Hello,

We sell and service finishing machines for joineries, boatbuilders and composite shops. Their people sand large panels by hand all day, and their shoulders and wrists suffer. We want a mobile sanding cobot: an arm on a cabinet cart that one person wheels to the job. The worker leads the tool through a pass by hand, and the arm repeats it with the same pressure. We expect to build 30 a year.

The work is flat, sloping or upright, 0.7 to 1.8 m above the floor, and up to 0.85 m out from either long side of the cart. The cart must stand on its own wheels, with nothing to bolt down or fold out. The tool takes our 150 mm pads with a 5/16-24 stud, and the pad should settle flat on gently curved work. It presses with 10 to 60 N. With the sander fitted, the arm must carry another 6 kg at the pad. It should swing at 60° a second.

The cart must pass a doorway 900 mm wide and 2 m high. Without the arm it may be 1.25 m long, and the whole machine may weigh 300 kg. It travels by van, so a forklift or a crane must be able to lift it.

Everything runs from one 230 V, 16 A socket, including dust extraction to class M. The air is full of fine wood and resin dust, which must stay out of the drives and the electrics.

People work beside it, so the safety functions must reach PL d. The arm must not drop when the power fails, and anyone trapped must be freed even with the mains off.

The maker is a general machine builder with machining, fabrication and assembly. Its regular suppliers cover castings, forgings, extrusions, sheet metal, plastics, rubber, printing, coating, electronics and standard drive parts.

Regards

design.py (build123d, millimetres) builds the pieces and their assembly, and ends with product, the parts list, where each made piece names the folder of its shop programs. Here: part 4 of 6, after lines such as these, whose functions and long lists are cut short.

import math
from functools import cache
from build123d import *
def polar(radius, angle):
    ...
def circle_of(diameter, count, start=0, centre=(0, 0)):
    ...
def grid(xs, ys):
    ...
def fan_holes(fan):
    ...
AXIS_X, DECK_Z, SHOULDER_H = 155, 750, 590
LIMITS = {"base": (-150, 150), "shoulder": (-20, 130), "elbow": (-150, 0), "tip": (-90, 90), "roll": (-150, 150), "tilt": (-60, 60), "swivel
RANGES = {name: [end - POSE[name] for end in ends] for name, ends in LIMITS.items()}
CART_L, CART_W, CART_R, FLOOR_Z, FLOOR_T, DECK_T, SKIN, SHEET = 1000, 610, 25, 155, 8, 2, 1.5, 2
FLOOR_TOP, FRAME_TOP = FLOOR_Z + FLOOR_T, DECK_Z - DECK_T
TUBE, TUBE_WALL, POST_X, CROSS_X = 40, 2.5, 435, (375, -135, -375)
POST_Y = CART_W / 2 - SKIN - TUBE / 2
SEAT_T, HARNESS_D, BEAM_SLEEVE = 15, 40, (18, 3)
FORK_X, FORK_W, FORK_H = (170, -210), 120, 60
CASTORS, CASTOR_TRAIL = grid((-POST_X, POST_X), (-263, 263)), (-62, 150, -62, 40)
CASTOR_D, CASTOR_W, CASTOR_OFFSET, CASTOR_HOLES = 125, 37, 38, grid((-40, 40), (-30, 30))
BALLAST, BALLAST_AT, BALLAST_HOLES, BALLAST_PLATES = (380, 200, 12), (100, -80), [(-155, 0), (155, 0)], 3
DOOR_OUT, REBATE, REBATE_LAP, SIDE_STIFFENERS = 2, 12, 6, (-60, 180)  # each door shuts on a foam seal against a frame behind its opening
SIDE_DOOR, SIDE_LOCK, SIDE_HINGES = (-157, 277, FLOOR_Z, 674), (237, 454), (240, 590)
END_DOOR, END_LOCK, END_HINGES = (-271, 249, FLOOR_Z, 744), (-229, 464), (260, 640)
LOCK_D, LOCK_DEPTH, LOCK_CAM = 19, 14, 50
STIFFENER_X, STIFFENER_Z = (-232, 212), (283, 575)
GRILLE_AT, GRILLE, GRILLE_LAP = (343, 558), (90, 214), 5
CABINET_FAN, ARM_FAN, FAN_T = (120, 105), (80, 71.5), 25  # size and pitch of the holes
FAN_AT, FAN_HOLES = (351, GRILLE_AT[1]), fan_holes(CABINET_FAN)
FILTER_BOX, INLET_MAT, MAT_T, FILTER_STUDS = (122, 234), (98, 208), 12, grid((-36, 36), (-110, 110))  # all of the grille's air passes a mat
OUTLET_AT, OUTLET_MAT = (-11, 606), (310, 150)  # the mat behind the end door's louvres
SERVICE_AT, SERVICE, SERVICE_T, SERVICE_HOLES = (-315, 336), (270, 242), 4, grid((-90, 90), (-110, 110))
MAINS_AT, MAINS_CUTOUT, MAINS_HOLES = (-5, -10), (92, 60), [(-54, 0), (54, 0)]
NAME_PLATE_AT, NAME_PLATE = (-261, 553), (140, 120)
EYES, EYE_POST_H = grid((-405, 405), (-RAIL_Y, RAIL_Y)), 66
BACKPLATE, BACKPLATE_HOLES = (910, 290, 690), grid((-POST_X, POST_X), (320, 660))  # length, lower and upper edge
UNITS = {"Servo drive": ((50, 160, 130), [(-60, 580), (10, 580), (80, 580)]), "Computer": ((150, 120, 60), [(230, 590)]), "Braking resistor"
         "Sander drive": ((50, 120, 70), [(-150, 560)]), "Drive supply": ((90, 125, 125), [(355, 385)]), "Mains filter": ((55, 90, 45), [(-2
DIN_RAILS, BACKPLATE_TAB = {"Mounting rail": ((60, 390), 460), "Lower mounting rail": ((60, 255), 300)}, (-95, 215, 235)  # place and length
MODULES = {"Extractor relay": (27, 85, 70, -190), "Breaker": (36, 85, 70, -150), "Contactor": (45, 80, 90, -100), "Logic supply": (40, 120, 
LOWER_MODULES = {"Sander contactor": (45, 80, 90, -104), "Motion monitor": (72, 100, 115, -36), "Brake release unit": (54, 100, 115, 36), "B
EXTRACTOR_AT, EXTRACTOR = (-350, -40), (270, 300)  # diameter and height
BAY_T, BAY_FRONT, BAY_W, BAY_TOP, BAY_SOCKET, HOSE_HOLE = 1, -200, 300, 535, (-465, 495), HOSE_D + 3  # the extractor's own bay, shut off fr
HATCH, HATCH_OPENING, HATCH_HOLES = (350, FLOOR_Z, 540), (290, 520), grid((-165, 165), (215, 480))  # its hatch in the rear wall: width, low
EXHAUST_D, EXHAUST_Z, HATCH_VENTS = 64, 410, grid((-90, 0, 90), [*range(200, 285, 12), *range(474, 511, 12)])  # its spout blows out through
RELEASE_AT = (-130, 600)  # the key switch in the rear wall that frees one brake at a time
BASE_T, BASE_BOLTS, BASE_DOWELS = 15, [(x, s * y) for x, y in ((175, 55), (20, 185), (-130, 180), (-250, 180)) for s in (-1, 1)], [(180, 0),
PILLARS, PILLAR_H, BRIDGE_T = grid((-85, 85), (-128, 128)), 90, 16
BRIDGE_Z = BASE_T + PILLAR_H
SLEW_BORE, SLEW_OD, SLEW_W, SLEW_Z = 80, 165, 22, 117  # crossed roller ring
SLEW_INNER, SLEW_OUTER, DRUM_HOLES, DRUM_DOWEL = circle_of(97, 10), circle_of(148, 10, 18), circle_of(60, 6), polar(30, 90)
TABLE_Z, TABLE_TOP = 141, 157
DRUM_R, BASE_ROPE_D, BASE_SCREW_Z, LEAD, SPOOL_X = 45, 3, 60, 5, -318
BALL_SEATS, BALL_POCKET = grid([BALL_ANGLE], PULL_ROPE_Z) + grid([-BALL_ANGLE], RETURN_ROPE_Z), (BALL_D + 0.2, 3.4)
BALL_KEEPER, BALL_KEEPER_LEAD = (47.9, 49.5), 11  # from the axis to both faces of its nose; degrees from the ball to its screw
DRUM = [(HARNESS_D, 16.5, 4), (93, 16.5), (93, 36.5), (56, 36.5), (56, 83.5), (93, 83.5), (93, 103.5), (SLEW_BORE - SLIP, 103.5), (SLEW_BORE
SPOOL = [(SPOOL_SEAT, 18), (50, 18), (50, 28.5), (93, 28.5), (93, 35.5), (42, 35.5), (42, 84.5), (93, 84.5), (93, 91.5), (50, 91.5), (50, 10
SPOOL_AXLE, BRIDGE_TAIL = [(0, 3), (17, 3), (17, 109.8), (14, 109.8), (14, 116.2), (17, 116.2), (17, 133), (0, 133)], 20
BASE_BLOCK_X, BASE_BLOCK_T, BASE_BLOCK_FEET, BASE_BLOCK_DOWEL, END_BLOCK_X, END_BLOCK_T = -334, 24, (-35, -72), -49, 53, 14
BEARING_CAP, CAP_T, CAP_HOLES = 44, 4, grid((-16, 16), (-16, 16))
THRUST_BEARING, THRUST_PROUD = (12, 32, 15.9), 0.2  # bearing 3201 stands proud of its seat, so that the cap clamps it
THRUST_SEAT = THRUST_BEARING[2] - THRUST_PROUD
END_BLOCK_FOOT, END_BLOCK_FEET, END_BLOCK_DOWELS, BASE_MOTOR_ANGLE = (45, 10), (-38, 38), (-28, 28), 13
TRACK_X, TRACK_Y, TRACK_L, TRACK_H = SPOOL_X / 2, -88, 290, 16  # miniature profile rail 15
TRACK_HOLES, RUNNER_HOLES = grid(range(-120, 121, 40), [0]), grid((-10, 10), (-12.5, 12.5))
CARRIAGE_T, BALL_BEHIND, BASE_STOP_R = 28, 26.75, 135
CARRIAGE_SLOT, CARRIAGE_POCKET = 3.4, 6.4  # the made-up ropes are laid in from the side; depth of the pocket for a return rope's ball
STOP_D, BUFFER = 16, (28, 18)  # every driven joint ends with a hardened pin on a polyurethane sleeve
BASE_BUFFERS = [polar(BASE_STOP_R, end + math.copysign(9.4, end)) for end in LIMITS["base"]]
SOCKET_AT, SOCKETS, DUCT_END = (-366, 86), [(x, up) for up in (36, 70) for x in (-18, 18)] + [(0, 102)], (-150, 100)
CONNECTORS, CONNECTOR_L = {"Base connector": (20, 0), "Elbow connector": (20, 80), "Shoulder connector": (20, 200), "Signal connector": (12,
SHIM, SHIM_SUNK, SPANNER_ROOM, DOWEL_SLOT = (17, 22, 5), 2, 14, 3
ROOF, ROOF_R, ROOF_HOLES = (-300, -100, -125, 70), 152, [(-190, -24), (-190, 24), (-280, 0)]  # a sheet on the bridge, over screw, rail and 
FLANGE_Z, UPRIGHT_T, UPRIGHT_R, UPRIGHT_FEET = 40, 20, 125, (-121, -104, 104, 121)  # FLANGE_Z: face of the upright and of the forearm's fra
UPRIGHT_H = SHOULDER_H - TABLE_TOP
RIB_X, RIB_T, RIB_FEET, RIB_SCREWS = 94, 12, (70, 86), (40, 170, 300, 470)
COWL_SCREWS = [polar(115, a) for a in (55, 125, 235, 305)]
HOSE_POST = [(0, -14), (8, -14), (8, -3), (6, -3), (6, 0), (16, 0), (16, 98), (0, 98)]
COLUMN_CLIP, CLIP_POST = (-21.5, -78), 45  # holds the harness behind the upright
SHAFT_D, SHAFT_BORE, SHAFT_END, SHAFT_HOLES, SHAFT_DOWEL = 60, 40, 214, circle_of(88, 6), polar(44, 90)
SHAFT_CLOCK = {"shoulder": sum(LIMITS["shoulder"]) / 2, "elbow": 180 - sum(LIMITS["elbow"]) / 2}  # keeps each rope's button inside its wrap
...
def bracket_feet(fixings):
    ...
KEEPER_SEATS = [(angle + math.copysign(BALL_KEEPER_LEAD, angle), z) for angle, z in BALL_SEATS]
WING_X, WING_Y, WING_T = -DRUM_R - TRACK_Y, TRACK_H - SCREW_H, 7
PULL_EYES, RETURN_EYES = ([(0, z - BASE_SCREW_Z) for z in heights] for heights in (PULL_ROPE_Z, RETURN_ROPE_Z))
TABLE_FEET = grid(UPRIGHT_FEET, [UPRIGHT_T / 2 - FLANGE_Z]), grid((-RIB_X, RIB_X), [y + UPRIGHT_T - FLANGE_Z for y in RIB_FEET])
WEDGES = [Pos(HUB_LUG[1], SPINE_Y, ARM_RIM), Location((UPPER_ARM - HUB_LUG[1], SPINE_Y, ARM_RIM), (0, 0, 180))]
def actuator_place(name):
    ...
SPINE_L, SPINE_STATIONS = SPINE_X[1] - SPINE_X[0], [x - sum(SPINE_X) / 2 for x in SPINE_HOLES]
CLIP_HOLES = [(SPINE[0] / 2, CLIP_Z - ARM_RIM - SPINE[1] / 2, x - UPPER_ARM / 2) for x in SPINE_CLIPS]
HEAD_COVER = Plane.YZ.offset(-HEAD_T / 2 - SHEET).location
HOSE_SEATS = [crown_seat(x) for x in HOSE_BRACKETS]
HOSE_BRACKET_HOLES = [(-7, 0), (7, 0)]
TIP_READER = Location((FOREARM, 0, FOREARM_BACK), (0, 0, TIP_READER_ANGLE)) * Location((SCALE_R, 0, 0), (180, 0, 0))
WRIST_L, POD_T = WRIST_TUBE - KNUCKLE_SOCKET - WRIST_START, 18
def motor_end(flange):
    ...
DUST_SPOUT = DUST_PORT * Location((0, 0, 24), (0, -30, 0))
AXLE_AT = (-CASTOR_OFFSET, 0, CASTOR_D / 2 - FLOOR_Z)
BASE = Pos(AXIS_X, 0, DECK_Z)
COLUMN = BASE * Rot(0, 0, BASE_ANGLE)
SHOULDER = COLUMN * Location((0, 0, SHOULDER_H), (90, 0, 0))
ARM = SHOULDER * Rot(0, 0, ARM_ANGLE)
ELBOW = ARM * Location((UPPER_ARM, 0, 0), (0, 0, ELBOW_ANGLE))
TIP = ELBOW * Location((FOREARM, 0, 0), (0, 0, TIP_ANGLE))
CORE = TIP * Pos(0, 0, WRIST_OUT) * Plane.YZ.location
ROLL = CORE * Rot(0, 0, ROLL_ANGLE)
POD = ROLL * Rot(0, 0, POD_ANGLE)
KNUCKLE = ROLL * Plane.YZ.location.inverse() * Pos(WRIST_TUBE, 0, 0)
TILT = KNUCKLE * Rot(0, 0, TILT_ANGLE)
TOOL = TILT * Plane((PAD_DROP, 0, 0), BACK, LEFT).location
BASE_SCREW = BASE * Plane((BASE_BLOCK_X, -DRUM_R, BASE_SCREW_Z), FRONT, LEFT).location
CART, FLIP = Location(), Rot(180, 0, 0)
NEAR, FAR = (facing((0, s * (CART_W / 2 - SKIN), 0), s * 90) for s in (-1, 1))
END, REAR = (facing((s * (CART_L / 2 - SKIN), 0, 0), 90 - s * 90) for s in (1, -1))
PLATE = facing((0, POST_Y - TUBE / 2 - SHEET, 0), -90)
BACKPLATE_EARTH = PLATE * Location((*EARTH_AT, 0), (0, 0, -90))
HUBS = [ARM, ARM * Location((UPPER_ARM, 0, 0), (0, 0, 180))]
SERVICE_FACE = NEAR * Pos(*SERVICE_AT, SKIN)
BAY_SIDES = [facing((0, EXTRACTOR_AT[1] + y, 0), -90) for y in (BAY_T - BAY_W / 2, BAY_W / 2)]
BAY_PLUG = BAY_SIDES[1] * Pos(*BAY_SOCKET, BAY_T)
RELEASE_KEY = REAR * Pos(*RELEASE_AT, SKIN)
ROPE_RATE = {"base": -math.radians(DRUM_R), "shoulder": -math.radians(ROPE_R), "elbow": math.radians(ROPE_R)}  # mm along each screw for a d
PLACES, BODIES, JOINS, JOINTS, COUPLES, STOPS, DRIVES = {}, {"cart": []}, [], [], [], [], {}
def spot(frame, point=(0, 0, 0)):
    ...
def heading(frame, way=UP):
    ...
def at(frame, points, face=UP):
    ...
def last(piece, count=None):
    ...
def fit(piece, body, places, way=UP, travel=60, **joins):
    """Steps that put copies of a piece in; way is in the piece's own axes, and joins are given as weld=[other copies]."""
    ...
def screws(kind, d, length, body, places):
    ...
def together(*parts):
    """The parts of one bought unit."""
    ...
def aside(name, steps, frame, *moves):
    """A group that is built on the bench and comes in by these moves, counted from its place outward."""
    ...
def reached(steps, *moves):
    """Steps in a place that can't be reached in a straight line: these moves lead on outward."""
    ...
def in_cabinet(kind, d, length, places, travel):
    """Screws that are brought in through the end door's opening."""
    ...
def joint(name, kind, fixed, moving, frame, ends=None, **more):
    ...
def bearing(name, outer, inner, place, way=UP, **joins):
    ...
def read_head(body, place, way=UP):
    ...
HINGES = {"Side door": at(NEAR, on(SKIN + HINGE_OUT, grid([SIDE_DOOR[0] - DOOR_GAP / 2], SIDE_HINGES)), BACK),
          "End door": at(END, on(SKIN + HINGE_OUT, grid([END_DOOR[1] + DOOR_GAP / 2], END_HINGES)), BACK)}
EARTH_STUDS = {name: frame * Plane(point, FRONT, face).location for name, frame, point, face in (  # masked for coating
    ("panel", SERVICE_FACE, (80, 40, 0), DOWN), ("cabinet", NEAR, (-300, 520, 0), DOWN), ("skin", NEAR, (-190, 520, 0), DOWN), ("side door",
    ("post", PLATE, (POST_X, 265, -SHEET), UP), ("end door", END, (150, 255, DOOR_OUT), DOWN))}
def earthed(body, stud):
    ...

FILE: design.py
def weldment():
    post_z, beam_z = FLOOR_TOP + POST_L / 2, FRAME_TOP - TUBE / 2
    steps = fit("Floor", "cart", Pos(0, 0, FLOOR_Z))
    steps += fit("Fork pocket", "cart", [facing((x, 0, FLOOR_Z - FORK_H / 2), -90) for x in FORK_X], FRONT, weld="Floor-1")
    for side in (-1, 1):
        steps += fit("Frame post", "cart", [Location((x, side * POST_Y, post_z), (0, 0, 90 - side * 90)) for x in (-POST_X, POST_X)], weld="Floor-1")
        steps += fit("Long beam", "cart", facing((0, side * POST_Y, beam_z), 90 - side * 90), BACK, weld=last("Frame post", 2))
        steps += fit("Beam sleeve", "cart", at(CART, on(FRAME_TOP - TUBE, [p for p in EYES if p[1] * side > 0])), weld=last("Long beam"))
    for post, points in (("Frame post-3", BACKPLATE_HOLES[:2]), ("Frame post-4", BACKPLATE_HOLES[2:])):
        steps += fit("Weld stud", "cart", at(PLATE, on(-SHEET, points)), weld=post)
    steps += fit("Weld stud", "cart", EARTH_STUDS["post"], weld="Frame post-4")
    steps += fit("Cross beam", "cart", [facing((x, 0, beam_z), -90) for x in CROSS_X], BACK, weld=last("Long beam", 2))
    steps += fit("Arm seat", "cart", Pos(AXIS_X, 0, FRAME_TOP - SEAT_T), weld=["Cross beam-1", "Cross beam-2"])
    skin = fit("Near skin", "cart", NEAR, weld=["Long beam-1", "Frame post-1", "Frame post-2"])  # MIG stitches
    skin += fit("Clinch nut", "cart", at(NEAR, on(0, SERVICE_HOLES, SERVICE_AT), DOWN), press="Near skin-1")
    skin += fit("Short clinch stud", "cart", at(NEAR, on(SKIN, FILTER_STUDS, FAN_AT), DOWN), DOWN, press="Near skin-1") + fit("Side grille", "cart", NEAR * Pos(*GRILLE_AT, SKIN), weld="Near skin-1")
    steps += aside("near skin", skin, NEAR, (0, 0, 60))
    steps += fit("Weld stud", "cart", [EARTH_STUDS["cabinet"], EARTH_STUDS["skin"]], weld="Near skin-1")
    steps += fit("Far skin", "cart", FAR, weld=["Long beam-2", "Frame post-3", "Frame post-4"])
    skin = fit("Rear skin", "cart", REAR, weld=["Near skin-1", "Far skin-1"]) + fit("Clinch nut", "cart", at(REAR, on(0, HATCH_HOLES, (-EXTRACTOR_AT[1], 0)), DOWN), press="Rear skin-1")
    steps += aside("rear skin", skin, REAR, (0, 0, 60))
    steps += fit("Side door frame", "cart", NEAR * Pos(0, 0, -SKIN), DOWN, 20, weld=["Near skin-1", "Floor-1"])
    steps[-1:] = reached(steps[-1:], (0, 60, 0), (CART_L, 0, 0))
    bay = fit("Bay hood", "cart", Plane((BAY_FRONT, EXTRACTOR_AT[1], BAY_TOP), BACK, DOWN).location, weld=["Floor-1", "Rear skin-1"])
    for piece, side in zip(("Near bay side", "Far bay side"), BAY_SIDES):
        bay += fit(piece, "cart", side, FRONT, weld=["Bay hood-1", "Floor-1"])
    steps += aside("extractor bay", bay, CART, (CART_L, 0, 0)) + fit("End door frame", "cart", END * Pos(0, 0, -SKIN), BACK, 600, weld=["Near skin-1", "Far skin-1", "Floor-1"])
    steps += fit("Deck", "cart", Pos(0, 0, FRAME_TOP), weld=["Near skin-1", "Far skin-1", "Rear skin-1"])
    for door, hinges in HINGES.items():
        steps += fit("Hinge pin", "cart", hinges, FRONT, weld=last(door + " frame"))
    return steps


def doors():
    """They are hung open on their pins; the service opening is shut last."""
    steps = []
    for door, wall, way, plug, lock in (("End door", END, CART, "Latch handle", END * Location((*END_LOCK, DOOR_OUT + SKIN), (0, 0, 180))), ("Side door", NEAR, FLIP, "Lock plug", NEAR * Pos(*SIDE_LOCK, DOOR_OUT + SKIN))):
        body, turning, axis = door.lower(), door.lower() + " lock", HINGES[door][0] * way
        inside = wall * Pos(0, 0, DOOR_OUT)
        parts = fit(door, body, inside) + fit("Hinge socket", body, HINGES[door], FRONT, weld=last(door))
        parts += fit("Weld stud", body, EARTH_STUDS[body], weld=last(door)) + earthed(body, EARTH_STUDS[body])
        if wall is END:
            parts += fit("Door stiffener", body, at(inside, on(-6, grid([0], STIFFENER_Z))), DOWN) + screws("Button", 5, 8, body, at(inside, on(SKIN, grid(STIFFENER_X, STIFFENER_Z))))
            parts += fit("Mat pocket", body, inside * Pos(*OUTLET_AT, -MAT_T - BAY_T), DOWN, weld=last(door)) + fit("Outlet mat", body, inside * Location((*OUTLET_AT, 0), (0, 180, 0)), RIGHT, 420)
        else:
            parts += fit("Door stiffener", body, [inside * Location((x, sum(SIDE_DOOR[2:]) / 2 + 8, -6), (0, 0, 90)) for x in SIDE_STIFFENERS], DOWN, weld=last(door))
        parts += fit(door + " seal", body, inside * Pos(0, 0, -GASKET_T), DOWN, glue=last(door))
        parts += together(fit("Lock case", body, lock), fit(plug, turning, lock)) + fit("Panel nut M19", body, lock * Pos(0, 0, -SKIN) * FLIP)
        steps += aside(body, parts, wall, (0, 20, 0), (0, 0, 100))
        steps[-1]["turn"] = {"at": spot(axis), "axis": heading(axis), "angle": 90}
        behind = lock * Pos(0, 0, -LOCK_DEPTH - 3.1) * FLIP
        cam = fit("Lock cam", turning, lock, DOWN, 20) + fit("Large washer M5", turning, behind, travel=20) + fit("Hexagon bolt M5x8", turning, behind * Pos(0, 0, 1), travel=20)
        steps += reached(cam, (0, 22, 0), (SERVICE_AT[0] - lock.position.X, 0, SERVICE_AT[1] - lock.position.Z), (0, -150, 0))
        joint(body, "hinge", "cart", body, axis, (0, 185 if wall is END else 170), lifts_off=True, after={turning: 90, "shoulder": 60} if wall is END else {turning: 90})
        joint(turning, "hinge", body, turning, lock, (0, 90), holds_by=[last("Lock case"), last(plug)])
        STOPS.append({"joint": body, "at": 0, "between": [last(door + " seal"), last(door + " frame")]})
    mains = SERVICE_FACE * Pos(*MAINS_AT, SERVICE_T)
    panel = fit("Service panel", "cart", SERVICE_FACE) + fit("Weld stud", "cart", EARTH_STUDS["panel"], weld="Service panel-1") + earthed("cart", EARTH_STUDS["panel"])
    steps += aside("service panel", panel, SERVICE_FACE, (0, 0, 60)) + screws("Button", 4, 8, "cart", at(SERVICE_FACE, on(SERVICE_T, SERVICE_HOLES)))
    return steps + together(fit("Mains box", "cart", mains), fit("Main switch", "cart", mains)) + screws("Button", 4, 12, "cart", at(mains, on(8, MAINS_HOLES)))


def running_gear():
    steps = []
    for k, (castor, trail) in enumerate(zip(CASTORS, CASTOR_TRAIL), 1):
        plate = Pos(*castor, FLOOR_Z)
        fork = plate * Rot(0, 0, trail + 180)
        wheel = fork * Location(AXLE_AT, (90, 0, 0))
        steps += together(fit("Castor plate", "cart", plate, DOWN), fit("Castor fork", f"castor {k}", fork), fit("Castor wheel", f"wheel {k}", wheel))
        for bolt in at(plate, on(-3, CASTOR_HOLES), DOWN):
            sideways = Vector(heading(fork, (0, (fork.inverse() * bolt).position.Y, 0)))
            steps += reached(fit("Hexagon bolt M8x12", "cart", bolt, travel=12.1), sideways * 45, (0, 0, -FLOOR_Z))
        joint(f"castor {k}", "hinge", "cart", f"castor {k}", plate)
        joint(f"wheel {k}", "hinge", f"castor {k}", f"wheel {k}", wheel)
    return steps

def cabinet():
    back = PLATE * Pos(0, 0, -SHEET)
    wired = fit("Backplate", "cart", back) + fit("Clinch nut", "cart", at(back, BACKPLATE_NUTS, DOWN), travel=10, press="Backplate-1")
    for name, (size, places) in UNITS.items():
        wired += fit(name, "cart", at(PLATE, on(0, places)))
        wired += screws("Button", 4, 6, "cart", at(PLATE, [p for place in places for p in on(2, unit_holes(size[1]), place)]))
    for (rail, (place, _)), modules in zip(DIN_RAILS.items(), (MODULES, LOWER_MODULES)):
        wired += fit(rail, "cart", PLATE * Pos(place)) + screws("Button", 4, 6, "cart", at(PLATE, on(1, DIN_HOLES[rail], place)))
        for name, size in modules.items():
            wired += fit(name, "cart", PLATE * Pos(place) * Pos(size[3], 0), snap=last(rail))
    wired += fit("Backplate earth lug", "cart", BACKPLATE_EARTH) + screws("Button", 4, 6, "cart", PLATE * Pos(*EARTH_AT, LUG_T))
    steps = aside("electrics", wired, CART, (0, -45, 0), (CART_L, 0, 0)) + reached(fit("Flange nut", "cart", at(PLATE, on(0, BACKPLATE_HOLES)), travel=140), (CART_L + 100, 0, 0))
    for stud in (EARTH_STUDS[name] for name in ("cabinet", "skin", "post")):
        steps += reached(earthed("cart", stud), (0, math.copysign(230, stud.position.Y) - (stud * Pos(0, 0, 20)).position.Y, 0), (CART_L, 0, 0))
    inlet = NEAR * Pos(FAN_AT) * FLIP
    plate = inlet * Pos(0, 0, MAT_T)
    fan = fit("Fan plate", "cart", plate) + fit("Clinch stud", "cart", at(plate, on(0, FAN_HOLES)), DOWN, press="Fan plate-1")
    fan += fit("Fan", "cart", plate * Pos(0, 0, SKIN)) + fit("Nut M4", "cart", at(plate, on(SKIN + FAN_T, FAN_HOLES)))
    steps += fit("Filter frame", "cart", inlet) + fit("Inlet mat", "cart", inlet) + aside("fan", fan, inlet, (0, 0, 60)) + fit("Nut M4", "cart", at(plate, on(SKIN, FILTER_STUDS)))
    steps += reached(fit("Extractor connector", "cart", BAY_PLUG, travel=20), (-100, 0, 0)) + reached(fit("Panel nut M20", "cart", BAY_PLUG * Pos(0, 0, -BAY_T) * FLIP, travel=12), (CART_L, 0, 0))
    steps += reached(fit("Hose grommet", "cart", Pos(*EXTRACTOR_AT, BAY_TOP), travel=20, snap="Bay hood-1"), (CART_L, 0, 0))
    steps += fit("Release switch", "cart", RELEASE_KEY) + reached(fit("Panel nut M22", "cart", RELEASE_KEY * Pos(0, 0, -SKIN) * FLIP), (0, RELEASE_AT[0], 0), (CART_L, 0, 0))
    extractor = fit("Dust extractor", "cart", Pos(*EXTRACTOR_AT, FLOOR_TOP), rests="Floor-1") + fit("Hose cuff", "cart", Pos(*EXTRACTOR_AT, FLOOR_TOP + EXTRACTOR[1] + 30), press="Dust extractor-1")
    hatch = REAR * Pos(-EXTRACTOR_AT[1], 0, SKIN)
    lid = fit("Rear hatch", "cart", hatch) + fit("Exhaust grommet", "cart", hatch * Pos(0, EXHAUST_Z, SKIN), snap="Rear hatch-1")
    steps += aside("extractor", extractor, CART, (-320, 0, 0)) + aside("hatch", lid, hatch, (0, 0, 60)) + fit("Thumb screw", "cart", at(hatch, on(SKIN, HATCH_HOLES)))
    for layer in range(BALLAST_PLATES):
        steps += reached(fit("Ballast plate", "cart", Pos(*BALLAST_AT, FLOOR_TOP + layer * BALLAST[2]), travel=20), (CART_W, 0, 0))
    steps += in_cabinet("Cap", 8, 45, at(CART, on(FLOOR_TOP + BALLAST_PLATES * BALLAST[2], BALLAST_HOLES, BALLAST_AT)), 60)
    return steps + fit("Name plate", "cart", NEAR * Pos(*NAME_PLATE_AT, SKIN), glue="Near skin-1")


def motor_socket(name, frame, flange):
    return frame * Location((*MOTOR_AT[name], motor_end(flange)), (0, 0, PLUG_TURN))


def motor_set(name, body, frame, flange, angle):
    """A servo with its pulley on a slotted plate, and the plate's screws."""
    _, bolts, shaft, _, screw, _ = MOTORS[flange]
    place, rotor, size = frame * Pos(MOTOR_AT[name]), name + " rotor", "Large" if flange == 80 else "Small"
    steps = fit(name.capitalize() + " motor plate", body, frame)
    steps += together(*(fit(f"{size} {part}", rotor if part == "rotor" else body, place, DOWN) for part in ("motor", "rotor", "brake", "motor encoder")))
    steps += screws("Cap", screw, 16, body, at(place, on(-MOTOR_FLANGE_T, circle_of(bolts, 4, 45)), DOWN))
    pulley = "Elbow motor pulley" if name == "elbow" else size + " motor pulley"
    steps += fit(pulley, rotor, place) + screws("Set", 4, 5, rotor, at(place, [(0, shaft / 2 + 5, 8.5)], BACK))
    steps += fit("Angled motor plug" if name == "shoulder" else "Motor plug", body, motor_socket(name, frame, flange), DOWN, 15)
    joint(rotor, "hinge", body, rotor, place)
    DRIVES[name] = [last(size + " motor"), last(size + " rotor")]
    return aside(name + " motor", steps, frame, (0, 0, 8), (0, 150, 0)) + screws("Cap", 5, 16, body, at(frame, on(MOTOR_PLATE_T, PLATE_HOLES[name]))), last(pulley)


def belt_stage(belt, name, body, frame, angle, driven, pulleys):
    steps = fit(belt, body, [frame * Location((0, 0, z), (0, 0, angle)) for z in BELT_LANES[name]])
    COUPLES.extend({"follows": name + " rotor", "drive": driven, "between": pulleys, "belt": copy} for copy in steps[0]["put"])
    return [{"put": [copy], "in_place": "wound"} for copy in steps[0]["put"]]


def stroke(name):
    return sorted(round(ROPE_RATE[name] * end, 2) for end in RANGES[name])


CARRIAGE_X = TRACK_X + sum(stroke("base")) / 2


def buffer_posts(body, frame, points, low, length, plate):
    """Pins pressed into a plate, each with its sleeve bonded on at the top."""
    steps = []
    for place in at(frame, on(low, points)):
        steps += fit(f"Stop pin {length}", body, place, press=plate) + fit("Buffer", body, place * Pos(0, 0, length - BUFFER[1] - 1), glue=last(f"Stop pin {length}"))
    return steps


def joint_shaft(name, body, frame, plate, thickness, buffers):
    shaft = frame * Rot(0, 0, SHAFT_CLOCK[name])
    steps = fit("Joint shaft", body, shaft) + fit("Dowel 5x20", body, shaft * Pos(*SHAFT_DOWEL, FLANGE_Z - 10), DOWN, press=last("Joint shaft"))
    return steps + screws("Cap", 8, thickness + 10, body, at(shaft, on(FLANGE_Z - thickness, SHAFT_HOLES), DOWN)) + buffer_posts(body, frame, buffers, FLANGE_Z - thickness, thickness + 25, plate)


def column():
    slew, bridge_top = COLUMN * Pos(0, 0, SLEW_Z), BRIDGE_Z + BRIDGE_T
    steps = fit("Turntable", "column", COLUMN)
    steps += together(fit("Base bearing inner ring", "column", slew, DOWN), fit("Base bearing outer ring", "cart", BASE * Pos(0, 0, SLEW_Z)))
    steps += screws("Cap", 5, 25, "column", at(COLUMN, on(TABLE_TOP - 7, SLEW_INNER)))
    steps += fit("Base drum", "column", COLUMN, DOWN) + fit("Dowel 5x20", "column", COLUMN * Pos(*DRUM_DOWEL, DRUM[-1][1] - 7.5), press="Base drum-1")
    steps += screws("Cap", 6, 25, "column", at(COLUMN, on(TABLE_TOP - 6.5, DRUM_HOLES)))
    steps += fit("Upright", "column", SHOULDER, BACK) + screws("Cap", 8, 25, "column", at(COLUMN, on(TABLE_Z + 8.5, TABLE_FEET[0]), DOWN))
    steps += fit("Column rib", "column", [COLUMN * facing((x - RIB_T / 2, UPRIGHT_T - FLANGE_Z, TABLE_TOP), 0) for x in (-RIB_X, RIB_X)], RIGHT)
    steps += screws("Cap", 6, 20, "column", at(COLUMN, on(TABLE_Z + 6.5, TABLE_FEET[1]), DOWN))
    steps += screws("Cap", 6, 25, "column", at(SHOULDER, on(FLANGE_Z - 6.5, grid((-RIB_X, RIB_X), RIB_SCREWS), (0, -UPRIGHT_H))))
    steps += joint_shaft("shoulder", "column", SHOULDER, "Upright-1", UPRIGHT_T, SHOULDER_BUFFERS)
    steps += fit("Column bracket", "column", [COLUMN * f * Rot(-90, 0, 0) for f in column_fixings()])
    steps += screws("Button", 5, 12, "column", at(COLUMN * Pos(0, 0, BRACKET_T), bracket_feet(column_fixings())))
    steps += fit("Standoff M4x20", "column", at(SHOULDER, on(FLANGE_Z, COWL_SCREWS)))
    post = SHOULDER * Location((*COLUMN_CLIP, FLANGE_Z - UPRIGHT_T), (0, 0, 90)) * FLIP
    clip = post * Pos(0, 0, CLIP_POST)
    steps += fit("Standoff M4x45", "column", post) + fit("Column clip", "column", clip) + screws("Button", 4, 8, "column", clip * Pos(0, 0, 1))
    steps += fit("Base encoder ring", "column", COLUMN * Pos(0, 0, TABLE_Z - 12), DOWN, 130, glue="Turntable-1")
    steps += fit("Stop pin 35", "column", COLUMN * Pos(BASE_STOP_R, 0, TABLE_TOP - 35), DOWN, press="Turntable-1")
    steps += fit("Rope ball", "column", [COLUMN * Rot(0, 0, angle) * Location((DRUM_R, 0, z), (90, 0, 0)) for angle, z in BALL_SEATS], RIGHT)  # the ropes hang on the drum from here on
    for angle, z in KEEPER_SEATS:
        keeper = COLUMN * Location((0, 0, z), (0, 0, angle)) * (FLIP if angle < 0 else CART)
        steps += fit("Ball keeper", "column", keeper, RIGHT) + screws("Button", 3, 12, "column", at(keeper, [(BALL_KEEPER[1], 0, 0)], RIGHT))
    bridge = fit("Bearing bridge", "cart", BASE * Pos(0, 0, BRIDGE_Z)) + buffer_posts("cart", BASE, BASE_BUFFERS, BRIDGE_Z, 35, "Bearing bridge-1")
    bridge += fit("Shim ring", "cart", BASE * Pos(SPOOL_X, 0, BRIDGE_Z + SHIM_SUNK - SHIM[2]), DOWN, glue="Bearing bridge-1")
    steps += aside("bridge", bridge, BASE, (0, 0, -140)) + screws("Cap", 5, 20, "cart", at(BASE, on(BRIDGE_Z + 5.5, SLEW_OUTER), DOWN))
    reader = BASE * Location((0, BASE_SCALE_R, bridge_top), (0, 0, 90))
    return steps + read_head("cart", reader, RIGHT)


def base():
    carriage, end = (BASE_SCREW * Pos(0, 0, BASE_BLOCK_X - x) for x in (CARRIAGE_X, END_BLOCK_X))
    track, nut = BASE * Pos(TRACK_X, TRACK_Y, BASE_T), carriage * Pos(0, 0, CARRIAGE_T / 2)
    steps = fit("Base plate", "cart", BASE)
    steps += fit("Shroud bracket", "cart", [BASE * f * Rot(-90, 0, 0) for f in shroud_fixings()]) + fit("Socket bracket", "cart", BASE * SOCKET_BRACKET)
    steps += screws("Button", 5, 12, "cart", at(BASE * Pos(0, 0, BRACKET_T), bracket_feet(shroud_fixings())) + at(BASE * SOCKET_BRACKET, [(x, -BRACKET_HOLE, BRACKET_T) for x, _ in SOCKETS[:2]]))
    sockets = at(BASE * SOCKET_BRACKET, [(x, 0, up) for x, up in SOCKETS], BACK)
    for (piece, (size, _)), socket in zip(CONNECTORS.items(), sockets):
        steps += fit(piece, "cart", socket) + fit(f"Panel nut M{size}", "cart", socket * Pos(0, 0, -BRACKET_T) * FLIP)
    steps += fit("Guide rail", "cart", track) + screws("Cap", 3, 12, "cart", at(track, on(5.5, TRACK_HOLES)))
    steps += fit("Guide runner", "base nut", BASE * Pos(CARRIAGE_X, TRACK_Y, BASE_T), RIGHT, 180)
    steps += fit("Dowel 6x20", "cart", BASE * Pos(*BLOCK_DOWEL, BASE_T - 10), press="Base plate-1") + fit("Thrust block", "cart", BASE_SCREW, BACK)
    for length, foot in zip((16, 25), at(BASE, on(8.5, BASE_FEET), DOWN)):
        steps += screws("Cap", 8, length, "cart", foot)
    steps += bearing("Thrust bearing", "cart", "base screw", BASE_SCREW * Pos(0, 0, -THRUST_SEAT))
    clamped = BASE_SCREW * Pos(0, 0, THRUST_PROUD)
    steps += fit("Bearing cap", "cart", clamped) + screws("Cap", 5, 12, "cart", at(clamped, on(CAP_T, CAP_HOLES)))
    motor, motor_pulley = motor_set("base", "cart", BASE_SCREW, 60, BASE_MOTOR_ANGLE)
    screw = together(fit("Base ball screw", "base screw", BASE_SCREW), fit("Base ball nut", "base nut", nut))
    screw += fit("Nut carriage", "base nut", carriage, DOWN, 260) + screws("Cap", 5, 20, "base nut", at(nut, on(NUT_FLANGE_T, NUT_HOLES[SCREW_D])))
    steps += motor + aside("base screw", screw, BASE, (70, 0, 0), (0, 0, 150))
    steps += screws("Cap", 3, 10, "base nut", at(carriage, [(WING_X + y, WING_Y + WING_T, x) for x, y in RUNNER_HOLES], BACK))
    steps += fit("Shaft nut M12", "base screw", clamped)
    steps += fit("Screw pulley", "base screw", BASE_SCREW, travel=26) + screws("Set", 4, 8, "base screw", at(BASE_SCREW, [(0, 13, 10)], BACK))
    steps += belt_stage("Base belt", "base", "cart", BASE_SCREW, BASE_MOTOR_ANGLE, "base screw", [motor_pulley, "Screw pulley-1"])
    steps += bearing("End bearing", "cart", "base screw", end * Pos(0, 0, -10), DOWN)
    steps += fit("End block", "cart", end, DOWN) + fit("Pull dowel 6x20", "cart", at(BASE, on(BASE_T - 10, END_DOWELS)), press="Base plate-1")
    steps += screws("Cap", 5, 20, "cart", at(BASE, on(BASE_T + END_BLOCK_FOOT[1], END_FEET)))
    axle = BASE * Pos(SPOOL_X, 0)
    spool = fit("Return spool", "spool", axle)
    for z, way in ((SPOOL[0][1], DOWN), (SPOOL[12][1], UP)):
        spool += bearing("Spool bearing", "spool", "cart", axle * Pos(0, 0, z), way, press="Return spool-1")
        if way == DOWN:
            spool += fit("Spool spacer", "cart", axle * Pos(0, 0, SPOOL[-1][1]), travel=90)
    steps += fit("Shim ring", "cart", axle * Pos(0, 0, BASE_T - SHIM_SUNK), glue="Base plate-1") + aside("spool", spool, BASE, (70, 70, 0), (0, 0, 150))
    steps += fit("Pillar", "cart", at(BASE, on(BASE_T, PILLARS)))
    steps += aside("column", column(), BASE, (0, 0, 6), (0, 14, 0), (0, 0, 200))
    steps += screws("Cap", 10, 120, "cart", at(BASE, on(BRIDGE_Z + BRIDGE_T, PILLARS)))
    ends, ear = [], SPANNER_ROOM - CARRIAGE_T / 2
    for eye in at(carriage, on(0, PULL_EYES)):  # a pull rope comes with its tensioner and nut on it; the bare rope between them passes the slot
        ends += fit("Base rope tensioner", "base nut", eye, travel=30) + fit("Thin nut M6", "base nut", eye * Pos(0, 0, ear) * FLIP, travel=12) + fit("Rope ball", "base nut", eye * Pos(0, 0, BALL_BEHIND), travel=5)
    ends += fit("Rope ball", "base nut", at(carriage, on(ear + CARRIAGE_POCKET - 1.9, RETURN_EYES)), DOWN, 10)  # hooked in while the spool is still loose
    steps += reached(ends, (0, 350, 0)) + fit("Spool axle", "cart", axle, travel=140)
    steps += screws("Set", 6, 10, "cart", at(axle, [(-SPOOL_AXLE[3][0] / 2 - 10, 0, BRIDGE_Z + BRIDGE_T / 2)], LEFT))
    roof = BASE * Pos(0, 0, BRIDGE_Z + BRIDGE_T)
    steps += reached(fit("Drive roof", "cart", roof, travel=14), (-55, 0, 0), (0, 0, 15), (-250, 0, 0)) + screws("Button", 4, 8, "cart", at(roof, on(1, ROOF_HOLES)))
    joint("base", "hinge", "cart", "column", BASE * Pos(0, 0, SLEW_Z + SLEW_W / 2), RANGES["base"])
    joint("base nut", "slide", "cart", "base nut", carriage, stroke("base"))
    joint("base screw", "hinge", "cart", "base screw", BASE_SCREW)
    joint("spool", "hinge", "cart", "spool", axle * Pos(0, 0, BASE_SCREW_Z))
    COUPLES.extend([{"follows": "spool", "drive": "base", "ratio": 1, "cable": True},
                    {"follows": "base nut", "drive": "base", "ratio": ROPE_RATE["base"], "cable": True},
                    {"follows": "base screw", "drive": "base nut", "ratio": -360 / LEAD, "between": ["Base ball screw-1", "Base ball nut-1"], "unit": True}])
    steps = aside("base", steps, BASE, (0, 0, 100)) + fit("Dowel 8x30", "cart", at(BASE, on(-16, BASE_DOWELS)), press="Arm seat-1")
    return steps + screws("Cap", 10, 30, "cart", at(BASE, on(BASE_T, BASE_BOLTS)))


def base_covers():
    shroud_screws, column_screws = cover_screws()
    post = at(SHOULDER, [(0, UPRIGHT_R - 1, FLANGE_Z - UPRIGHT_T / 2)], BACK)[0]
    steps = fit("Column back", "column", COLUMN, BACK, 250) + fit("Column front", "column", COLUMN, FRONT, 250) + fit("Shoulder cowl", "column", SHOULDER, travel=250)
    steps += fit("Cup washer", "column", [COLUMN * s for s in column_screws[:2]]) + screws("Button", 4, 12, "column", [COLUMN * s * Pos(0, 0, 1) for s in column_screws[:2]])
    steps += screws("Button", 4, 8, "column", [COLUMN * s for s in column_screws[2:]] + at(SHOULDER, on(COLUMN_FLAT, COWL_SCREWS)))
    steps += fit("Hose post", "column", post) + fit("Post collar", "column", post, travel=90, glue="Hose post-1") + fit("Hose holder", "column", post * Pos(0, 0, HOSE_POST[-1][1]))
    steps += fit("Back brush", "column", COLUMN, BACK, 250, glue="Column back-1") + fit("Front brush", "column", COLUMN, FRONT, 250, glue="Column front-1")
    for piece, side in (("Near shroud", -1), ("Far shroud", 1)):
        lip = BASE * Rot(0, 0, side * 90 + LIP_ANGLE / 2) * facing((COLLAR_LAND[0] / 2, 0, COLLAR_LAND[1]), 180)
        steps += aside(piece.lower(), fit(piece, "cart", BASE) + fit("Collar lip", "cart", lip, BACK, glue=last(piece)), BASE, (0, side * 300, 0))
        wall = BASE * Location((0, side * SHROUD_R, 0), (90 + side * SHROUD_DRAFT, 0, 0))
        steps += fit("Shroud panel", "cart", wall * Pos(0, 0, -WALL * (side > 0)), (0, 0, -side), glue=last(piece))
    return steps + fit("Rear shroud", "cart", BASE, LEFT, 120) + screws("Button", 4, 8, "cart", [BASE * s for s in shroud_screws])


ACTUATOR_PIECES = {"shoulder": ("Large nut sleeve", "Large nut pulley", "Large ball nut", "Shoulder ball screw", "Shoulder belt"), "elbow": ("Nut sleeve", "Nut pulley", "Ball nut", "Elbow ball screw", "Arm belt")}
ROPE_ENDS = []  # these steps wait until the ropes lie round their pulleys


def actuator(name):
    _, _, plane, angle, flange = ACTUATORS[name]
    frame, nut, screw = ARM * actuator_place(name), name + " nut", name + " screw"
    head = frame * Pos(0, 0, CROSSHEAD_MID - sum(stroke(name)) / 2)
    d, length = ARM_SCREWS[name]
    sleeve, pulley, ball_nut, ball_screw, belt = ACTUATOR_PIECES[name]
    tail = head * Pos(0, 0, HEAD_BACK + length)
    rope_plate, cover = tail * Pos(0, 0, TAIL_T + TAKE_UP), head * HEAD_COVER
    block = name.capitalize() + " nut block"
    steps = fit(block, "upper arm", frame)
    steps += bearing("Nut bearing", "upper arm", nut, frame * Pos(0, 0, SLEEVE_STEM[-1][1] - NUT_BEARING[2]), press=last(block))
    motor, motor_pulley = motor_set(name, "upper arm", frame, flange, angle)
    steps += motor + fit(sleeve, nut, frame) + fit("Sleeve spacer", nut, frame * Pos(0, 0, NUT_BEARING[2] - BLOCK_T), DOWN)
    steps += bearing("Nut bearing", "upper arm", nut, frame * Pos(0, 0, -BLOCK_T), DOWN, press=last(block)) + fit("Shaft nut M35", nut, frame * Pos(0, 0, -BLOCK_T) * FLIP) + fit(pulley, nut, frame)
    steps += together(fit(ball_nut, nut, frame * Pos(0, 0, NUT_Z), travel=280), fit(ball_screw, screw, head))
    steps += screws("Cap", BALL_NUTS[d][3], 40, nut, at(frame, on(NUT_Z + NUT_FLANGE_T, NUT_HOLES[d])))
    steps += belt_stage(belt, name, "upper arm", frame, angle, nut, [motor_pulley, last(pulley)])
    steps += fit("Crosshead", screw, head, DOWN) + fit("Tail plate", screw, tail)
    steps += fit("Guide roller", screw, [at(head, [(0, s * (GUIDE_GAP / 2 - 1), 0)], (0, s, 0))[0] for s in (-1, 1)])
    rocker = fit("Rope rocker", screw, head) + fit("Shank ball", screw, at(head, on(HEAD_BALL_Z, grid([0], TWIN)), DOWN), DOWN)
    roped = aside(name + " rocker", rocker, head, (-60, 0, 0)) + fit("Rocker cover", screw, cover, DOWN) + screws("Button", 4, 8, screw, at(cover, on(0, HEAD_COVER_HOLES), DOWN))
    end = fit("Rope plate", screw, rope_plate) + fit("Shank ball", screw, at(rope_plate, on(0, grid([0], TWIN))), DOWN)
    end += fit("Flange bolt M8x45", screw, at(rope_plate, on(ROPE_PLATE_R, TENSION_SCREWS)), travel=70)
    end += fit("Thin nut M8", screw, at(tail, on(TAIL_T, TENSION_SCREWS)), DOWN)
    ROPE_ENDS.extend(roped + aside(name + " rope ends", end, frame, (0, 0, 17), (-150, 0, 0)))
    joint(screw, "slide", "upper arm", screw, head, stroke(name))
    joint(nut, "hinge", "upper arm", nut, frame * Pos(0, 0, -BLOCK_T / 2))
    COUPLES.append({"follows": nut, "drive": screw, "ratio": -360 / LEAD, "between": [last(ball_nut), last(ball_screw)], "unit": True})

    def posts(y):
        return at(frame, [(x, y, z) for x, z in GUIDE_POSTS], BACK)

    reach, outer = plane - ARM_RIM, GUIDE_GAP / 2 + GUIDE_T
    fitted = fit("Dowel 8x20", "upper arm", at(frame, [(x, FRAME_Z - plane, z) for x, z in BLOCK_DOWELS], BACK), press="Arm frame-1")
    fitted += fit(f"Standoff M6x{reach - outer:.0f}", "upper arm", posts(-reach))
    fitted += fit("Roller guide", "upper arm", frame * Location((0, -GUIDE_GAP / 2, 0), (90, 0, 0)), DOWN) + fit(f"Standoff M6x{GUIDE_GAP}", "upper arm", posts(-GUIDE_GAP / 2))
    fitted += aside(name + " actuator", steps, ARM, (0, 0, 200))
    fitted += screws("Button", 8, 25, "upper arm", at(frame, [(x, FRAME_Z - plane, z) for x, z in BLOCK_FEET], FRONT))
    return fitted + fit("Roller guide", "upper arm", frame * Location((0, outer, 0), (90, 0, 0)), DOWN) + screws("Button", 6, 16, "upper arm", posts(outer))


def upper_arm():
    steps = fit("Arm frame", "upper arm", ARM)
    for hub, shaft_body in zip(HUBS, ("column", "forearm")):
        steps += fit("Joint hub", "upper arm", hub) + screws("Cap", 6, 20, "upper arm", at(hub, on(HUB_END - 6.5, HUB_HOLES)))
        for z, way in ((HUB_Z, DOWN), (HUB_END - JOINT_BEARING[2], UP)):
            steps += bearing("Joint bearing", "upper arm", shaft_body, hub * Pos(0, 0, z), way, press=last("Joint hub"))
            if way == DOWN:
                steps += fit("Joint spacer", shaft_body, hub * Pos(0, 0, z + JOINT_BEARING[2]))
        steps += fit("Felt ring", "upper arm", hub * Pos(0, 0, HUB_Z) * FLIP, glue=last("Joint hub"))
    steps += fit("Stop pin 45", "upper arm", at(ARM, on(ARM_RIM - 45, STOP_PINS)), DOWN, press="Arm frame-1")
    steps += fit("Elbow ring", "upper arm", hub, DOWN) + screws("Cap", 4, 12, "upper arm", at(hub, on(FRAME_Z + FRAME_FLOOR, ELBOW_RING_HOLES)))
    spine = ARM * Pos(sum(SPINE_X) / 2, SPINE_Y, ARM_RIM) * Plane.YZ.location
    barred = fit("Arm spine", "upper arm", spine * Pos(0, SPINE[1] / 2), glue="Arm frame-1")  # epoxy, on a masked strip
    barred += fit("Nut bar", "upper arm", spine * Pos(0, SPINE[2] + NUT_BAR / 2), travel=SPINE_L + 10)
    clips = [spine * Pos(0, SPINE[1] / 2) * Plane(point, UP, RIGHT).location for point in CLIP_HOLES]
    barred += fit("Harness clip", "upper arm", clips) + screws("Button", 4, 6, "upper arm", [clip * Pos(0, 0, 1) for clip in clips])
    steps += aside("spine", barred, ARM, (0, 0, 60))
    for wedge in WEDGES:  # drawn snug before the spine's screws are tightened and its epoxy sets
        steps += fit("Spine wedge", "upper arm", ARM * wedge) + screws("Button", 6, 35, "upper arm", at(ARM * wedge, on(FRAME_Z - ARM_RIM, WEDGE_SCREWS), DOWN))
    steps += screws("Button", 8, 35, "upper arm", at(ARM, on(FRAME_Z, grid(SPINE_HOLES, [SPINE_Y])), DOWN))
    fan = ARM * Pos(*ARM_FAN_AT, FRAME_Z + FRAME_FLOOR)
    steps += fit("Arm fan", "upper arm", fan) + screws("Button", 4, 35, "upper arm", at(fan, on(-FRAME_FLOOR, fan_holes(ARM_FAN)), DOWN)) + fit("Nut M4", "upper arm", at(fan, on(FAN_T, fan_holes(ARM_FAN))))
    return aside("upper arm", steps + actuator("shoulder") + actuator("elbow"), ARM, (0, 0, 200))


def drag(piece, stack, body, frame, radius):
    """Two shoes, pressed on a journal of that radius; the set screws load the stacks and take up wear."""
    size, length, _ = DRAG_SCREW[piece]
    discs, height = DISC_STACK[piece]
    steps = []
    for place in (at(frame, [(0, face[1] * radius, 0)], face)[0] for face in (FRONT, BACK)):
        springs = place * Pos(0, 0, SHOE_L[piece])
        steps += fit(piece, body, place) + fit(stack, body, springs) + screws("Set", size, length, body, springs * Pos(0, 0, discs * height + length))
    return steps

def stop_plugs(name, body, frame, radius, way, seat):
    return fit("Stop plug", body, at(frame, on(0, [polar(radius, a) for a in buffer_angles(radius, *LIMITS[name])])), way, glue=seat)


def wrist():
    clamp = TIP * Pos(0, 0, FOREARM_BACK - CLAMP_T)
    steps = fit("Tip flange", "tip", TIP) + fit("Dowel 6x10", "tip", TIP * Pos(-TIP_STOP_R, 0, FLANGE_Z - 3.5), DOWN, press="Tip flange-1")
    stops = {"tip": [[last("Dowel 6x10"), "Forearm frame-1"]] * 2}
    steps += fit("Dowel 5x20", "tip", TIP * Pos(*TIP_DOWEL, TIP_FLANGE[0][1] - 10), DOWN, press="Tip flange-1")
    steps += fit("Tip cap", "tip", CORE, BACK) + fit("Tip core", "tip", CORE, travel=140) + screws("Cap", 5, 40, "tip", at(TIP, on(NECK_TOP - 30, CORE_HOLES), DOWN))
    steps += fit("Encoder board", "tip", CORE * Pos(0, 0, 66)) + screws("Cap", 2, 6, "tip", at(CORE, on(66 + PCB, ENCODER_HOLES)))
    roll = fit("Roll hub", "tip", CORE) + stop_plugs("roll", "tip", CORE * Pos(0, 0, 120 - GROOVE[1]), ROLL_STOP_R, UP, "Roll hub-1")
    for z, way in ((76, DOWN), (113, UP)):
        roll += bearing("Roll bearing", "tip", "wrist tube", CORE * Pos(0, 0, z), way, press="Roll hub-1")
    spindle = fit("Roll spindle", "wrist tube", ROLL) + fit("Dowel 6x10", "wrist tube", ROLL * Pos(ROLL_STOP_R, 0, 117.5), DOWN, press="Roll spindle-1")
    stops["roll"] = [[last("Dowel 6x10"), plug] for plug in last("Stop plug", 2)]
    spindle += fit("Encoder magnet", "wrist tube", ROLL * Pos(0, 0, 71), DOWN, glue="Roll spindle-1")
    spindle += fit("Locking screw", "wrist tube", ROLL * Pos(*ROLL_LOCK, 121 + LOCK_SCREW[1]), travel=25)
    roll += aside("roll spindle", spindle, CORE, (0, 0, 70)) + fit("Circlip 25", "wrist tube", ROLL * Pos(0, 0, 74.8), DOWN, snap="Roll spindle-1")
    roll += drag("Roll shoe", "Disc springs", "tip", CORE * Pos(0, 0, ROLL_DRAG_Z), SPINDLE[3][0] / 2)
    steps += aside("roll hub", roll, CORE, (0, 0, 60)) + screws("Cap", 4, 25, "tip", at(CORE, on(115.5, ROLL_HOLES)))
    steps += fit("Wrist tube", "wrist tube", POD * Pos(0, 0, WRIST_START), glue="Roll spindle-1") + fit("Lead pod", "wrist tube", POD * Pos(0, 0, POD_X), travel=220)
    steps += fit("Tube grommet", "wrist tube", at(POD, [(0, WRIST_D / 2, LEAD_HOLE)], BACK), snap="Wrist tube-1") + fit("Pod plug", "wrist tube", at(POD, [(POD_OUT + POD_R, 0, POD_X + POD_T / 2)], RIGHT), press="Lead pod-1")
    steps += screws("Set", 5, 10, "wrist tube", at(POD, [(0, -WRIST_D / 2 - 10, POD_X + POD_T / 2)], FRONT)) + fit("Wrist connector", "wrist tube", POD * Pos(POD_OUT, 0, POD_X + 32))
    steps += fit("Knuckle", "wrist tube", KNUCKLE, RIGHT, glue="Wrist tube-1") + fit("Tilt axle", "wrist tube", KNUCKLE, travel=100, press="Knuckle-1")
    steps += fit("Encoder magnet", "wrist tube", KNUCKLE * Pos(0, 0, TILT_AXLE[2][1]), DOWN, glue="Tilt axle-1")
    steps += fit("Dowel 6x12", "wrist tube", KNUCKLE * Pos(TILT_STOP_R, 0, KNUCKLE_W / 2 - 7.5), press="Knuckle-1")
    near, far = (TILT * turn * Pos(0, 0, CHEEK_Z + CHEEK_T) for turn in (CART, FLIP))
    for name, face in (("near cheek", near), ("far cheek", far)):
        cheek = face * Pos(0, 0, -CHEEK_T)
        parts = fit("Cheek", "yoke", cheek) + bearing("Tilt bearing", "yoke", "wrist tube", cheek, DOWN, press=last("Cheek"))
        steps += aside(name, parts + (stop_plugs("tilt", "yoke", cheek, TILT_STOP_R, DOWN, "Cheek-1") + fit("Locking screw", "yoke", cheek * Pos(*TILT_LOCK, CHEEK_T), travel=25) if face is near else []), cheek, (0, 0, 40))
    stops["tilt"] = [[last("Dowel 6x12"), plug] for plug in last("Stop plug", 2)[::-1]]
    steps += fit("Drag ring", "wrist tube", KNUCKLE * Pos(0, 0, DRAG_Z - DRAG_RING[2] / 2), press="Tilt axle-1")
    tool = fit("Tool ring", "yoke", TOOL)
    for z, way in ((RING_Z, DOWN), (RING_TOP - 10, UP)):
        tool += bearing("Swivel bearing", "yoke", "sander", TOOL * Pos(0, 0, z), way, press="Tool ring-1")
        if way == DOWN:
            tool += fit("Swivel spacer", "sander", TOOL * Pos(0, 0, z + 10))
    tool += fit("Swivel spacer", "sander", TOOL * Pos(0, 0, RING_TOP)) + fit("Stop ring", "sander", TOOL * Pos(0, 0, STOP_RING_Z)) + fit("Swivel encoder ring", "sander", TOOL * Pos(0, 0, SWIVEL_SCALE_Z))
    tool += fit("Dowel 4x14", "yoke", at(TOOL, on(RING_TOP - 7, SWIVEL_PINS)), press="Tool ring-1")
    stops["swivel"] = [["Stop ring-1", pin] for pin in last("Dowel 4x14", 2)]
    tool += fit("Swivel reader", "yoke", TOOL * Pos(0, 0, RING_TOP)) + screws("Cap", 3, 20, "yoke", at(TOOL, on(CIRCLIP_Z, SWIVEL_READER_HOLES)))
    steps += aside("tool", tool, TOOL, (0, 0, -60)) + screws("Cap", 4, 25, "yoke", at(TOOL, on(RING_Z + 5, RING_HOLES), DOWN))
    eccentric = TOOL * Pos(ORBIT / 2, 0)
    steps += together(fit("Sander", "sander", TOOL, DOWN), fit("Sander rotor", "orbit", TOOL), fit("Sander spindle", "pad", eccentric)) + fit("Sanding pad", "pad", eccentric, DOWN)
    steps += reached(fit("Circlip 60", "sander", TOOL * Pos(0, 0, CIRCLIP_Z), travel=SANDER_H - CIRCLIP_Z + 0.3, snap="Sander-1"), Vector(heading(TOOL, RIGHT)) * 100)  # the sander hangs on it
    steps += screws("Set", 4, 8, "sander", at(TOOL, [(-NECK_FLAT - 8, 0, SWIVEL_SCALE_Z + 4)], LEFT))
    steps += fit("Ring knob", "yoke", [at(TOOL, [(0, face[1] * TOOL_RING[1][0] / 2, KNOB_Z)], face)[0] for face in (FRONT, BACK)])
    steps += fit("Hose cuff", "sander", TOOL * DUST_SPOUT * Pos(0, 0, 40), press="Sander-1")
    steps += fit("Cheek cap", "yoke", near) + screws("Cap", 3, 20, "yoke", at(near, on(CHEEK_CAP_T - 3.5, ENCODER_BOX_HOLES)))
    steps += drag("Tilt shoe", "Large disc springs", "yoke", TILT * Pos(0, 0, DRAG_Z), DRAG_RING[1] / 2)
    board = far * Location((0, 0, PCB), (0, 0, 90))
    steps += fit("Encoder board", "yoke", board * FLIP, DOWN) + screws("Cap", 2, 6, "yoke", at(board, on(0, ENCODER_HOLES)))
    steps += fit("Encoder box", "yoke", far) + screws("Cap", 3, 40, "yoke", at(far, on(ENCODER_BOX_H - 2, ENCODER_BOX_HOLES)))
    steps += fit("Lead bush", "yoke", [at(far, [(BOX_LEADS[0], face[1] * BOX_LEADS[1], ENCODER_BOX_H / 2)], face)[0] for face in (FRONT, BACK)], press="Encoder box-1")
    steps = aside("wrist", steps, TIP, (0, 0, 60)) + fit("Tip clamp", "tip", clamp, DOWN) + screws("Cap", 6, 25, "tip", at(clamp, on(0, TIP_CLAMP_HOLES), DOWN))
    steps += fit("Tip encoder ring", "tip", clamp, DOWN, glue="Tip clamp-1")
    joint("tip", "hinge", "forearm", "tip", TIP * Pos(0, 0, FLANGE_Z), RANGES["tip"], holds_by=["Tip clamp-1", "Forearm frame-1"], after={"shoulder": 60})
    joint("roll", "hinge", "tip", "wrist tube", CORE * Pos(0, 0, 100), RANGES["roll"], holds_by=["Roll shoe-1", "Roll spindle-1"])
    joint("tilt", "hinge", "wrist tube", "yoke", KNUCKLE, RANGES["tilt"], holds_by=["Tilt shoe-1", "Drag ring-1"])
    joint("swivel", "hinge", "yoke", "sander", TOOL * Pos(0, 0, RING_Z + 11), RANGES["swivel"], holds_by="load")
    joint("orbit", "hinge", "sander", "orbit", TOOL * Pos(0, 0, RING_Z))
    joint("pad", "hinge", "orbit", "pad", eccentric * Pos(0, 0, 20))
    STOPS.extend({"joint": name, "at": end, "between": pair} for name, pairs in stops.items() for end, pair in zip(RANGES[name], pairs))
    return steps


GLAND_Z = FLANGE_Z - FRAME_FLOOR - FOREARM_POSTS["Middle cover post"][0] - WALL
HOLDERS = [ELBOW * seat * Pos(0, HOSE_BACK, HOSE_BRACKET[1]) for seat in HOSE_SEATS]


def forearm():
    floor = ELBOW * Pos(*BOARD_AT, FLANGE_Z - FRAME_FLOOR) * FLIP
    steps = fit("Forearm frame", "forearm", ELBOW) + joint_shaft("elbow", "forearm", ELBOW, "Forearm frame-1", FOREARM_T, ELBOW_BUFFERS)
    steps += fit("Elbow guard", "forearm", ELBOW * Pos(0, 0, FLANGE_Z)) + screws("Button", 4, 8, "forearm", at(ELBOW, on(FLANGE_Z + SHEET, GUARD_HOLES)))
    steps += fit("Standoff M3x10", "forearm", at(floor, on(0, BOARD_HOLES))) + fit("Forearm board", "forearm", floor * Pos(0, 0, 10))
    steps += screws("Cap", 3, 6, "forearm", at(floor, on(10 + PCB, BOARD_HOLES))) + wrist() + read_head("forearm", ELBOW * TIP_READER)
    clips = at(ELBOW, on(FOREARM_BACK, FOREARM_CLIPS), DOWN)
    steps += fit("Cable clip", "forearm", clips) + screws("Button", 4, 8, "forearm", [clip * Pos(0, 0, 1) for clip in clips])
    cover = fit("Forearm cover", "forearm", ELBOW * Pos(0, 0, FOREARM_BACK))
    for piece, (length, standing, points) in FOREARM_POSTS.items():
        cover += fit(piece, "forearm", at(ELBOW, on(FLANGE_Z - standing, points), DOWN), DOWN, glue="Forearm cover-1")
    cover += fit("Wrist gland", "forearm", ELBOW * Pos(*LEAD_EXIT, GLAND_Z) * FLIP) + fit("Panel nut M12", "forearm", ELBOW * Pos(*LEAD_EXIT, GLAND_Z + WALL))
    cover += fit("Blind grommet", "forearm", ELBOW * Pos(0, 0, FOREARM_BACK) * key_hole(), snap="Forearm cover-1")
    places = at(ELBOW, on(GLAND_Z, COVER_BUTTONS), DOWN) + [ELBOW * Pos(0, 0, FOREARM_BACK) * arm_stop_seat()]
    for piece, place in zip(("Enabling button", "Start button", "Stop button"), places):
        cover += fit(piece, "forearm", place) + fit("Panel nut M22", "forearm", place * Pos(0, 0, -WALL) * FLIP, travel=35)
    steps += fit("Legend plate", "forearm", ELBOW * Pos(*LEGEND_AT, FLANGE_Z), glue="Forearm frame-1")
    for piece, button in zip(("Blue button", "Green button"), at(ELBOW, on(FLANGE_Z, BUTTONS, LEGEND_AT))):
        steps += fit(piece, "forearm", button * Pos(0, 0, 1)) + fit("Panel nut M22", "forearm", button * Pos(0, 0, -FRAME_FLOOR) * FLIP)
    steps += fit("Forearm spine", "forearm", ELBOW * Pos(sum(FOREARM_SPINE_X) / 2, FOREARM_SPINE_Y, FOREARM_BACK - FOREARM_SPINE[1] / 2) * Plane.YZ.location, FRONT)
    steps += fit("Cap screw M5x10", "forearm", at(ELBOW, on(FOREARM_BACK - FOREARM_SPINE[2], FOREARM_SPINE_HOLES), DOWN))
    steps += fit("Forearm gasket", "forearm", ELBOW * Pos(0, 0, FOREARM_BACK - GASKET_T), DOWN, glue="Forearm frame-1")
    steps += aside("forearm cover", cover, ELBOW, (0, 0, -60))
    for _, standing, points in FOREARM_POSTS.values():
        steps += screws("Button", 4, 25 if standing == FOREARM_T else 12, "forearm", at(ELBOW, on(FLANGE_Z, points)))
    for seat in HOSE_SEATS:
        steps += fit("Hose bracket", "forearm", ELBOW * seat) + screws("Cap", 4, 20, "forearm", at(ELBOW * seat, on(HOSE_BRACKET[1] - 9, HOSE_BRACKET_HOLES)))
    return aside("forearm", steps + fit("Hose holder", "forearm", HOLDERS), ELBOW, (0, 0, -170))


def rope_drives():
    """Each shaft carries its own joint's pulley, keyed, and on that the other rope's idler."""
    steps = []
    for name, body, frame, hub, seat, other in (("shoulder", "column", SHOULDER, HUBS[0], Pos(0, 0, PULLEY_Z), "elbow"), ("elbow", "forearm", ELBOW, HUBS[1], Pos(0, 0, PULLEY_Z + PULLEY_L) * FLIP, "shoulder")):
        shaft = frame * Rot(0, 0, SHAFT_CLOCK[name])
        pulley, idler, reader = shaft * seat, other + " idler", hub * Location((0, SCALE_R, HUB_END), (0, 0, 90))
        steps += fit("Joint encoder ring", body, shaft * Pos(0, 0, HUB_END), travel=120)
        steps += read_head("upper arm", reader)
        steps += fit("Key", body, shaft * Plane((SHAFT_D / 2 - KEY_SEAT, 0, PULLEY_Z + PULLEY_L / 2), UP, RIGHT).location, travel=15)
        wheel = fit("Idler", idler, pulley * Pos(0, 0, IDLER_Z))
        wheel += bearing("Idler bearing", idler, body, pulley * Pos(0, 0, IDLER_Z - 5), press=last("Idler"))
        wheel += fit("Rope pulley", body, pulley, DOWN) + fit("Circlip 80", body, pulley * Pos(0, 0, IDLER_Z + 5), snap=last("Rope pulley"))
        steps += aside(name + " pulley", wheel, shaft, (0, 0, 110)) + fit("Shaft nut M60", body, shaft * Pos(0, 0, PULLEY_Z + PULLEY_L))
        rim = pulley * Pos(0, 0, RIM_W / 2)
        steps += fit("Rope button", body, [rim * Location((-NOTCH_R - ROPE_BUTTON[0] / 2, ROPE_BUTTON[1] / 2, z), (90, 0, 0)) for z in TWIN], LEFT)
        steps += fit("Button keeper", body, rim, LEFT) + screws("Cap", 4, 20, body, at(rim, [(-KEEPER_R, y, 0) for y in KEEPER_HOLES], LEFT))
        joint(idler, "hinge", body, idler, hub * Pos(0, 0, ACTUATORS[other][2]))
    joint("shoulder", "hinge", "column", "upper arm", SHOULDER * Pos(0, 0, FRAME_PAD), RANGES["shoulder"])
    joint("elbow", "hinge", "upper arm", "forearm", ELBOW * Pos(0, 0, FRAME_PAD), RANGES["elbow"])
    COUPLES.extend({"follows": name + " screw", "drive": name, "ratio": ROPE_RATE[name], "cable": True} for name in ACTUATORS)
    cover = fit("Arm cover", "upper arm", ARM)
    for piece, points in (("Step cover post", ARM_POSTS[:-1]), ("Face cover post", ARM_POSTS[-1:])):
        cover += fit(piece, "upper arm", at(ARM, on(ARM_RIM, points)), DOWN, glue="Arm cover-1")
    steps += ROPE_ENDS + fit("Arm gasket", "upper arm", ARM * Pos(0, 0, ARM_RIM), travel=160, glue="Arm frame-1")
    return steps + aside("arm cover", cover, ARM, (0, 0, 160)) + screws("Button", 4, 30, "upper arm", at(ARM, on(FRAME_Z, ARM_POSTS), DOWN))
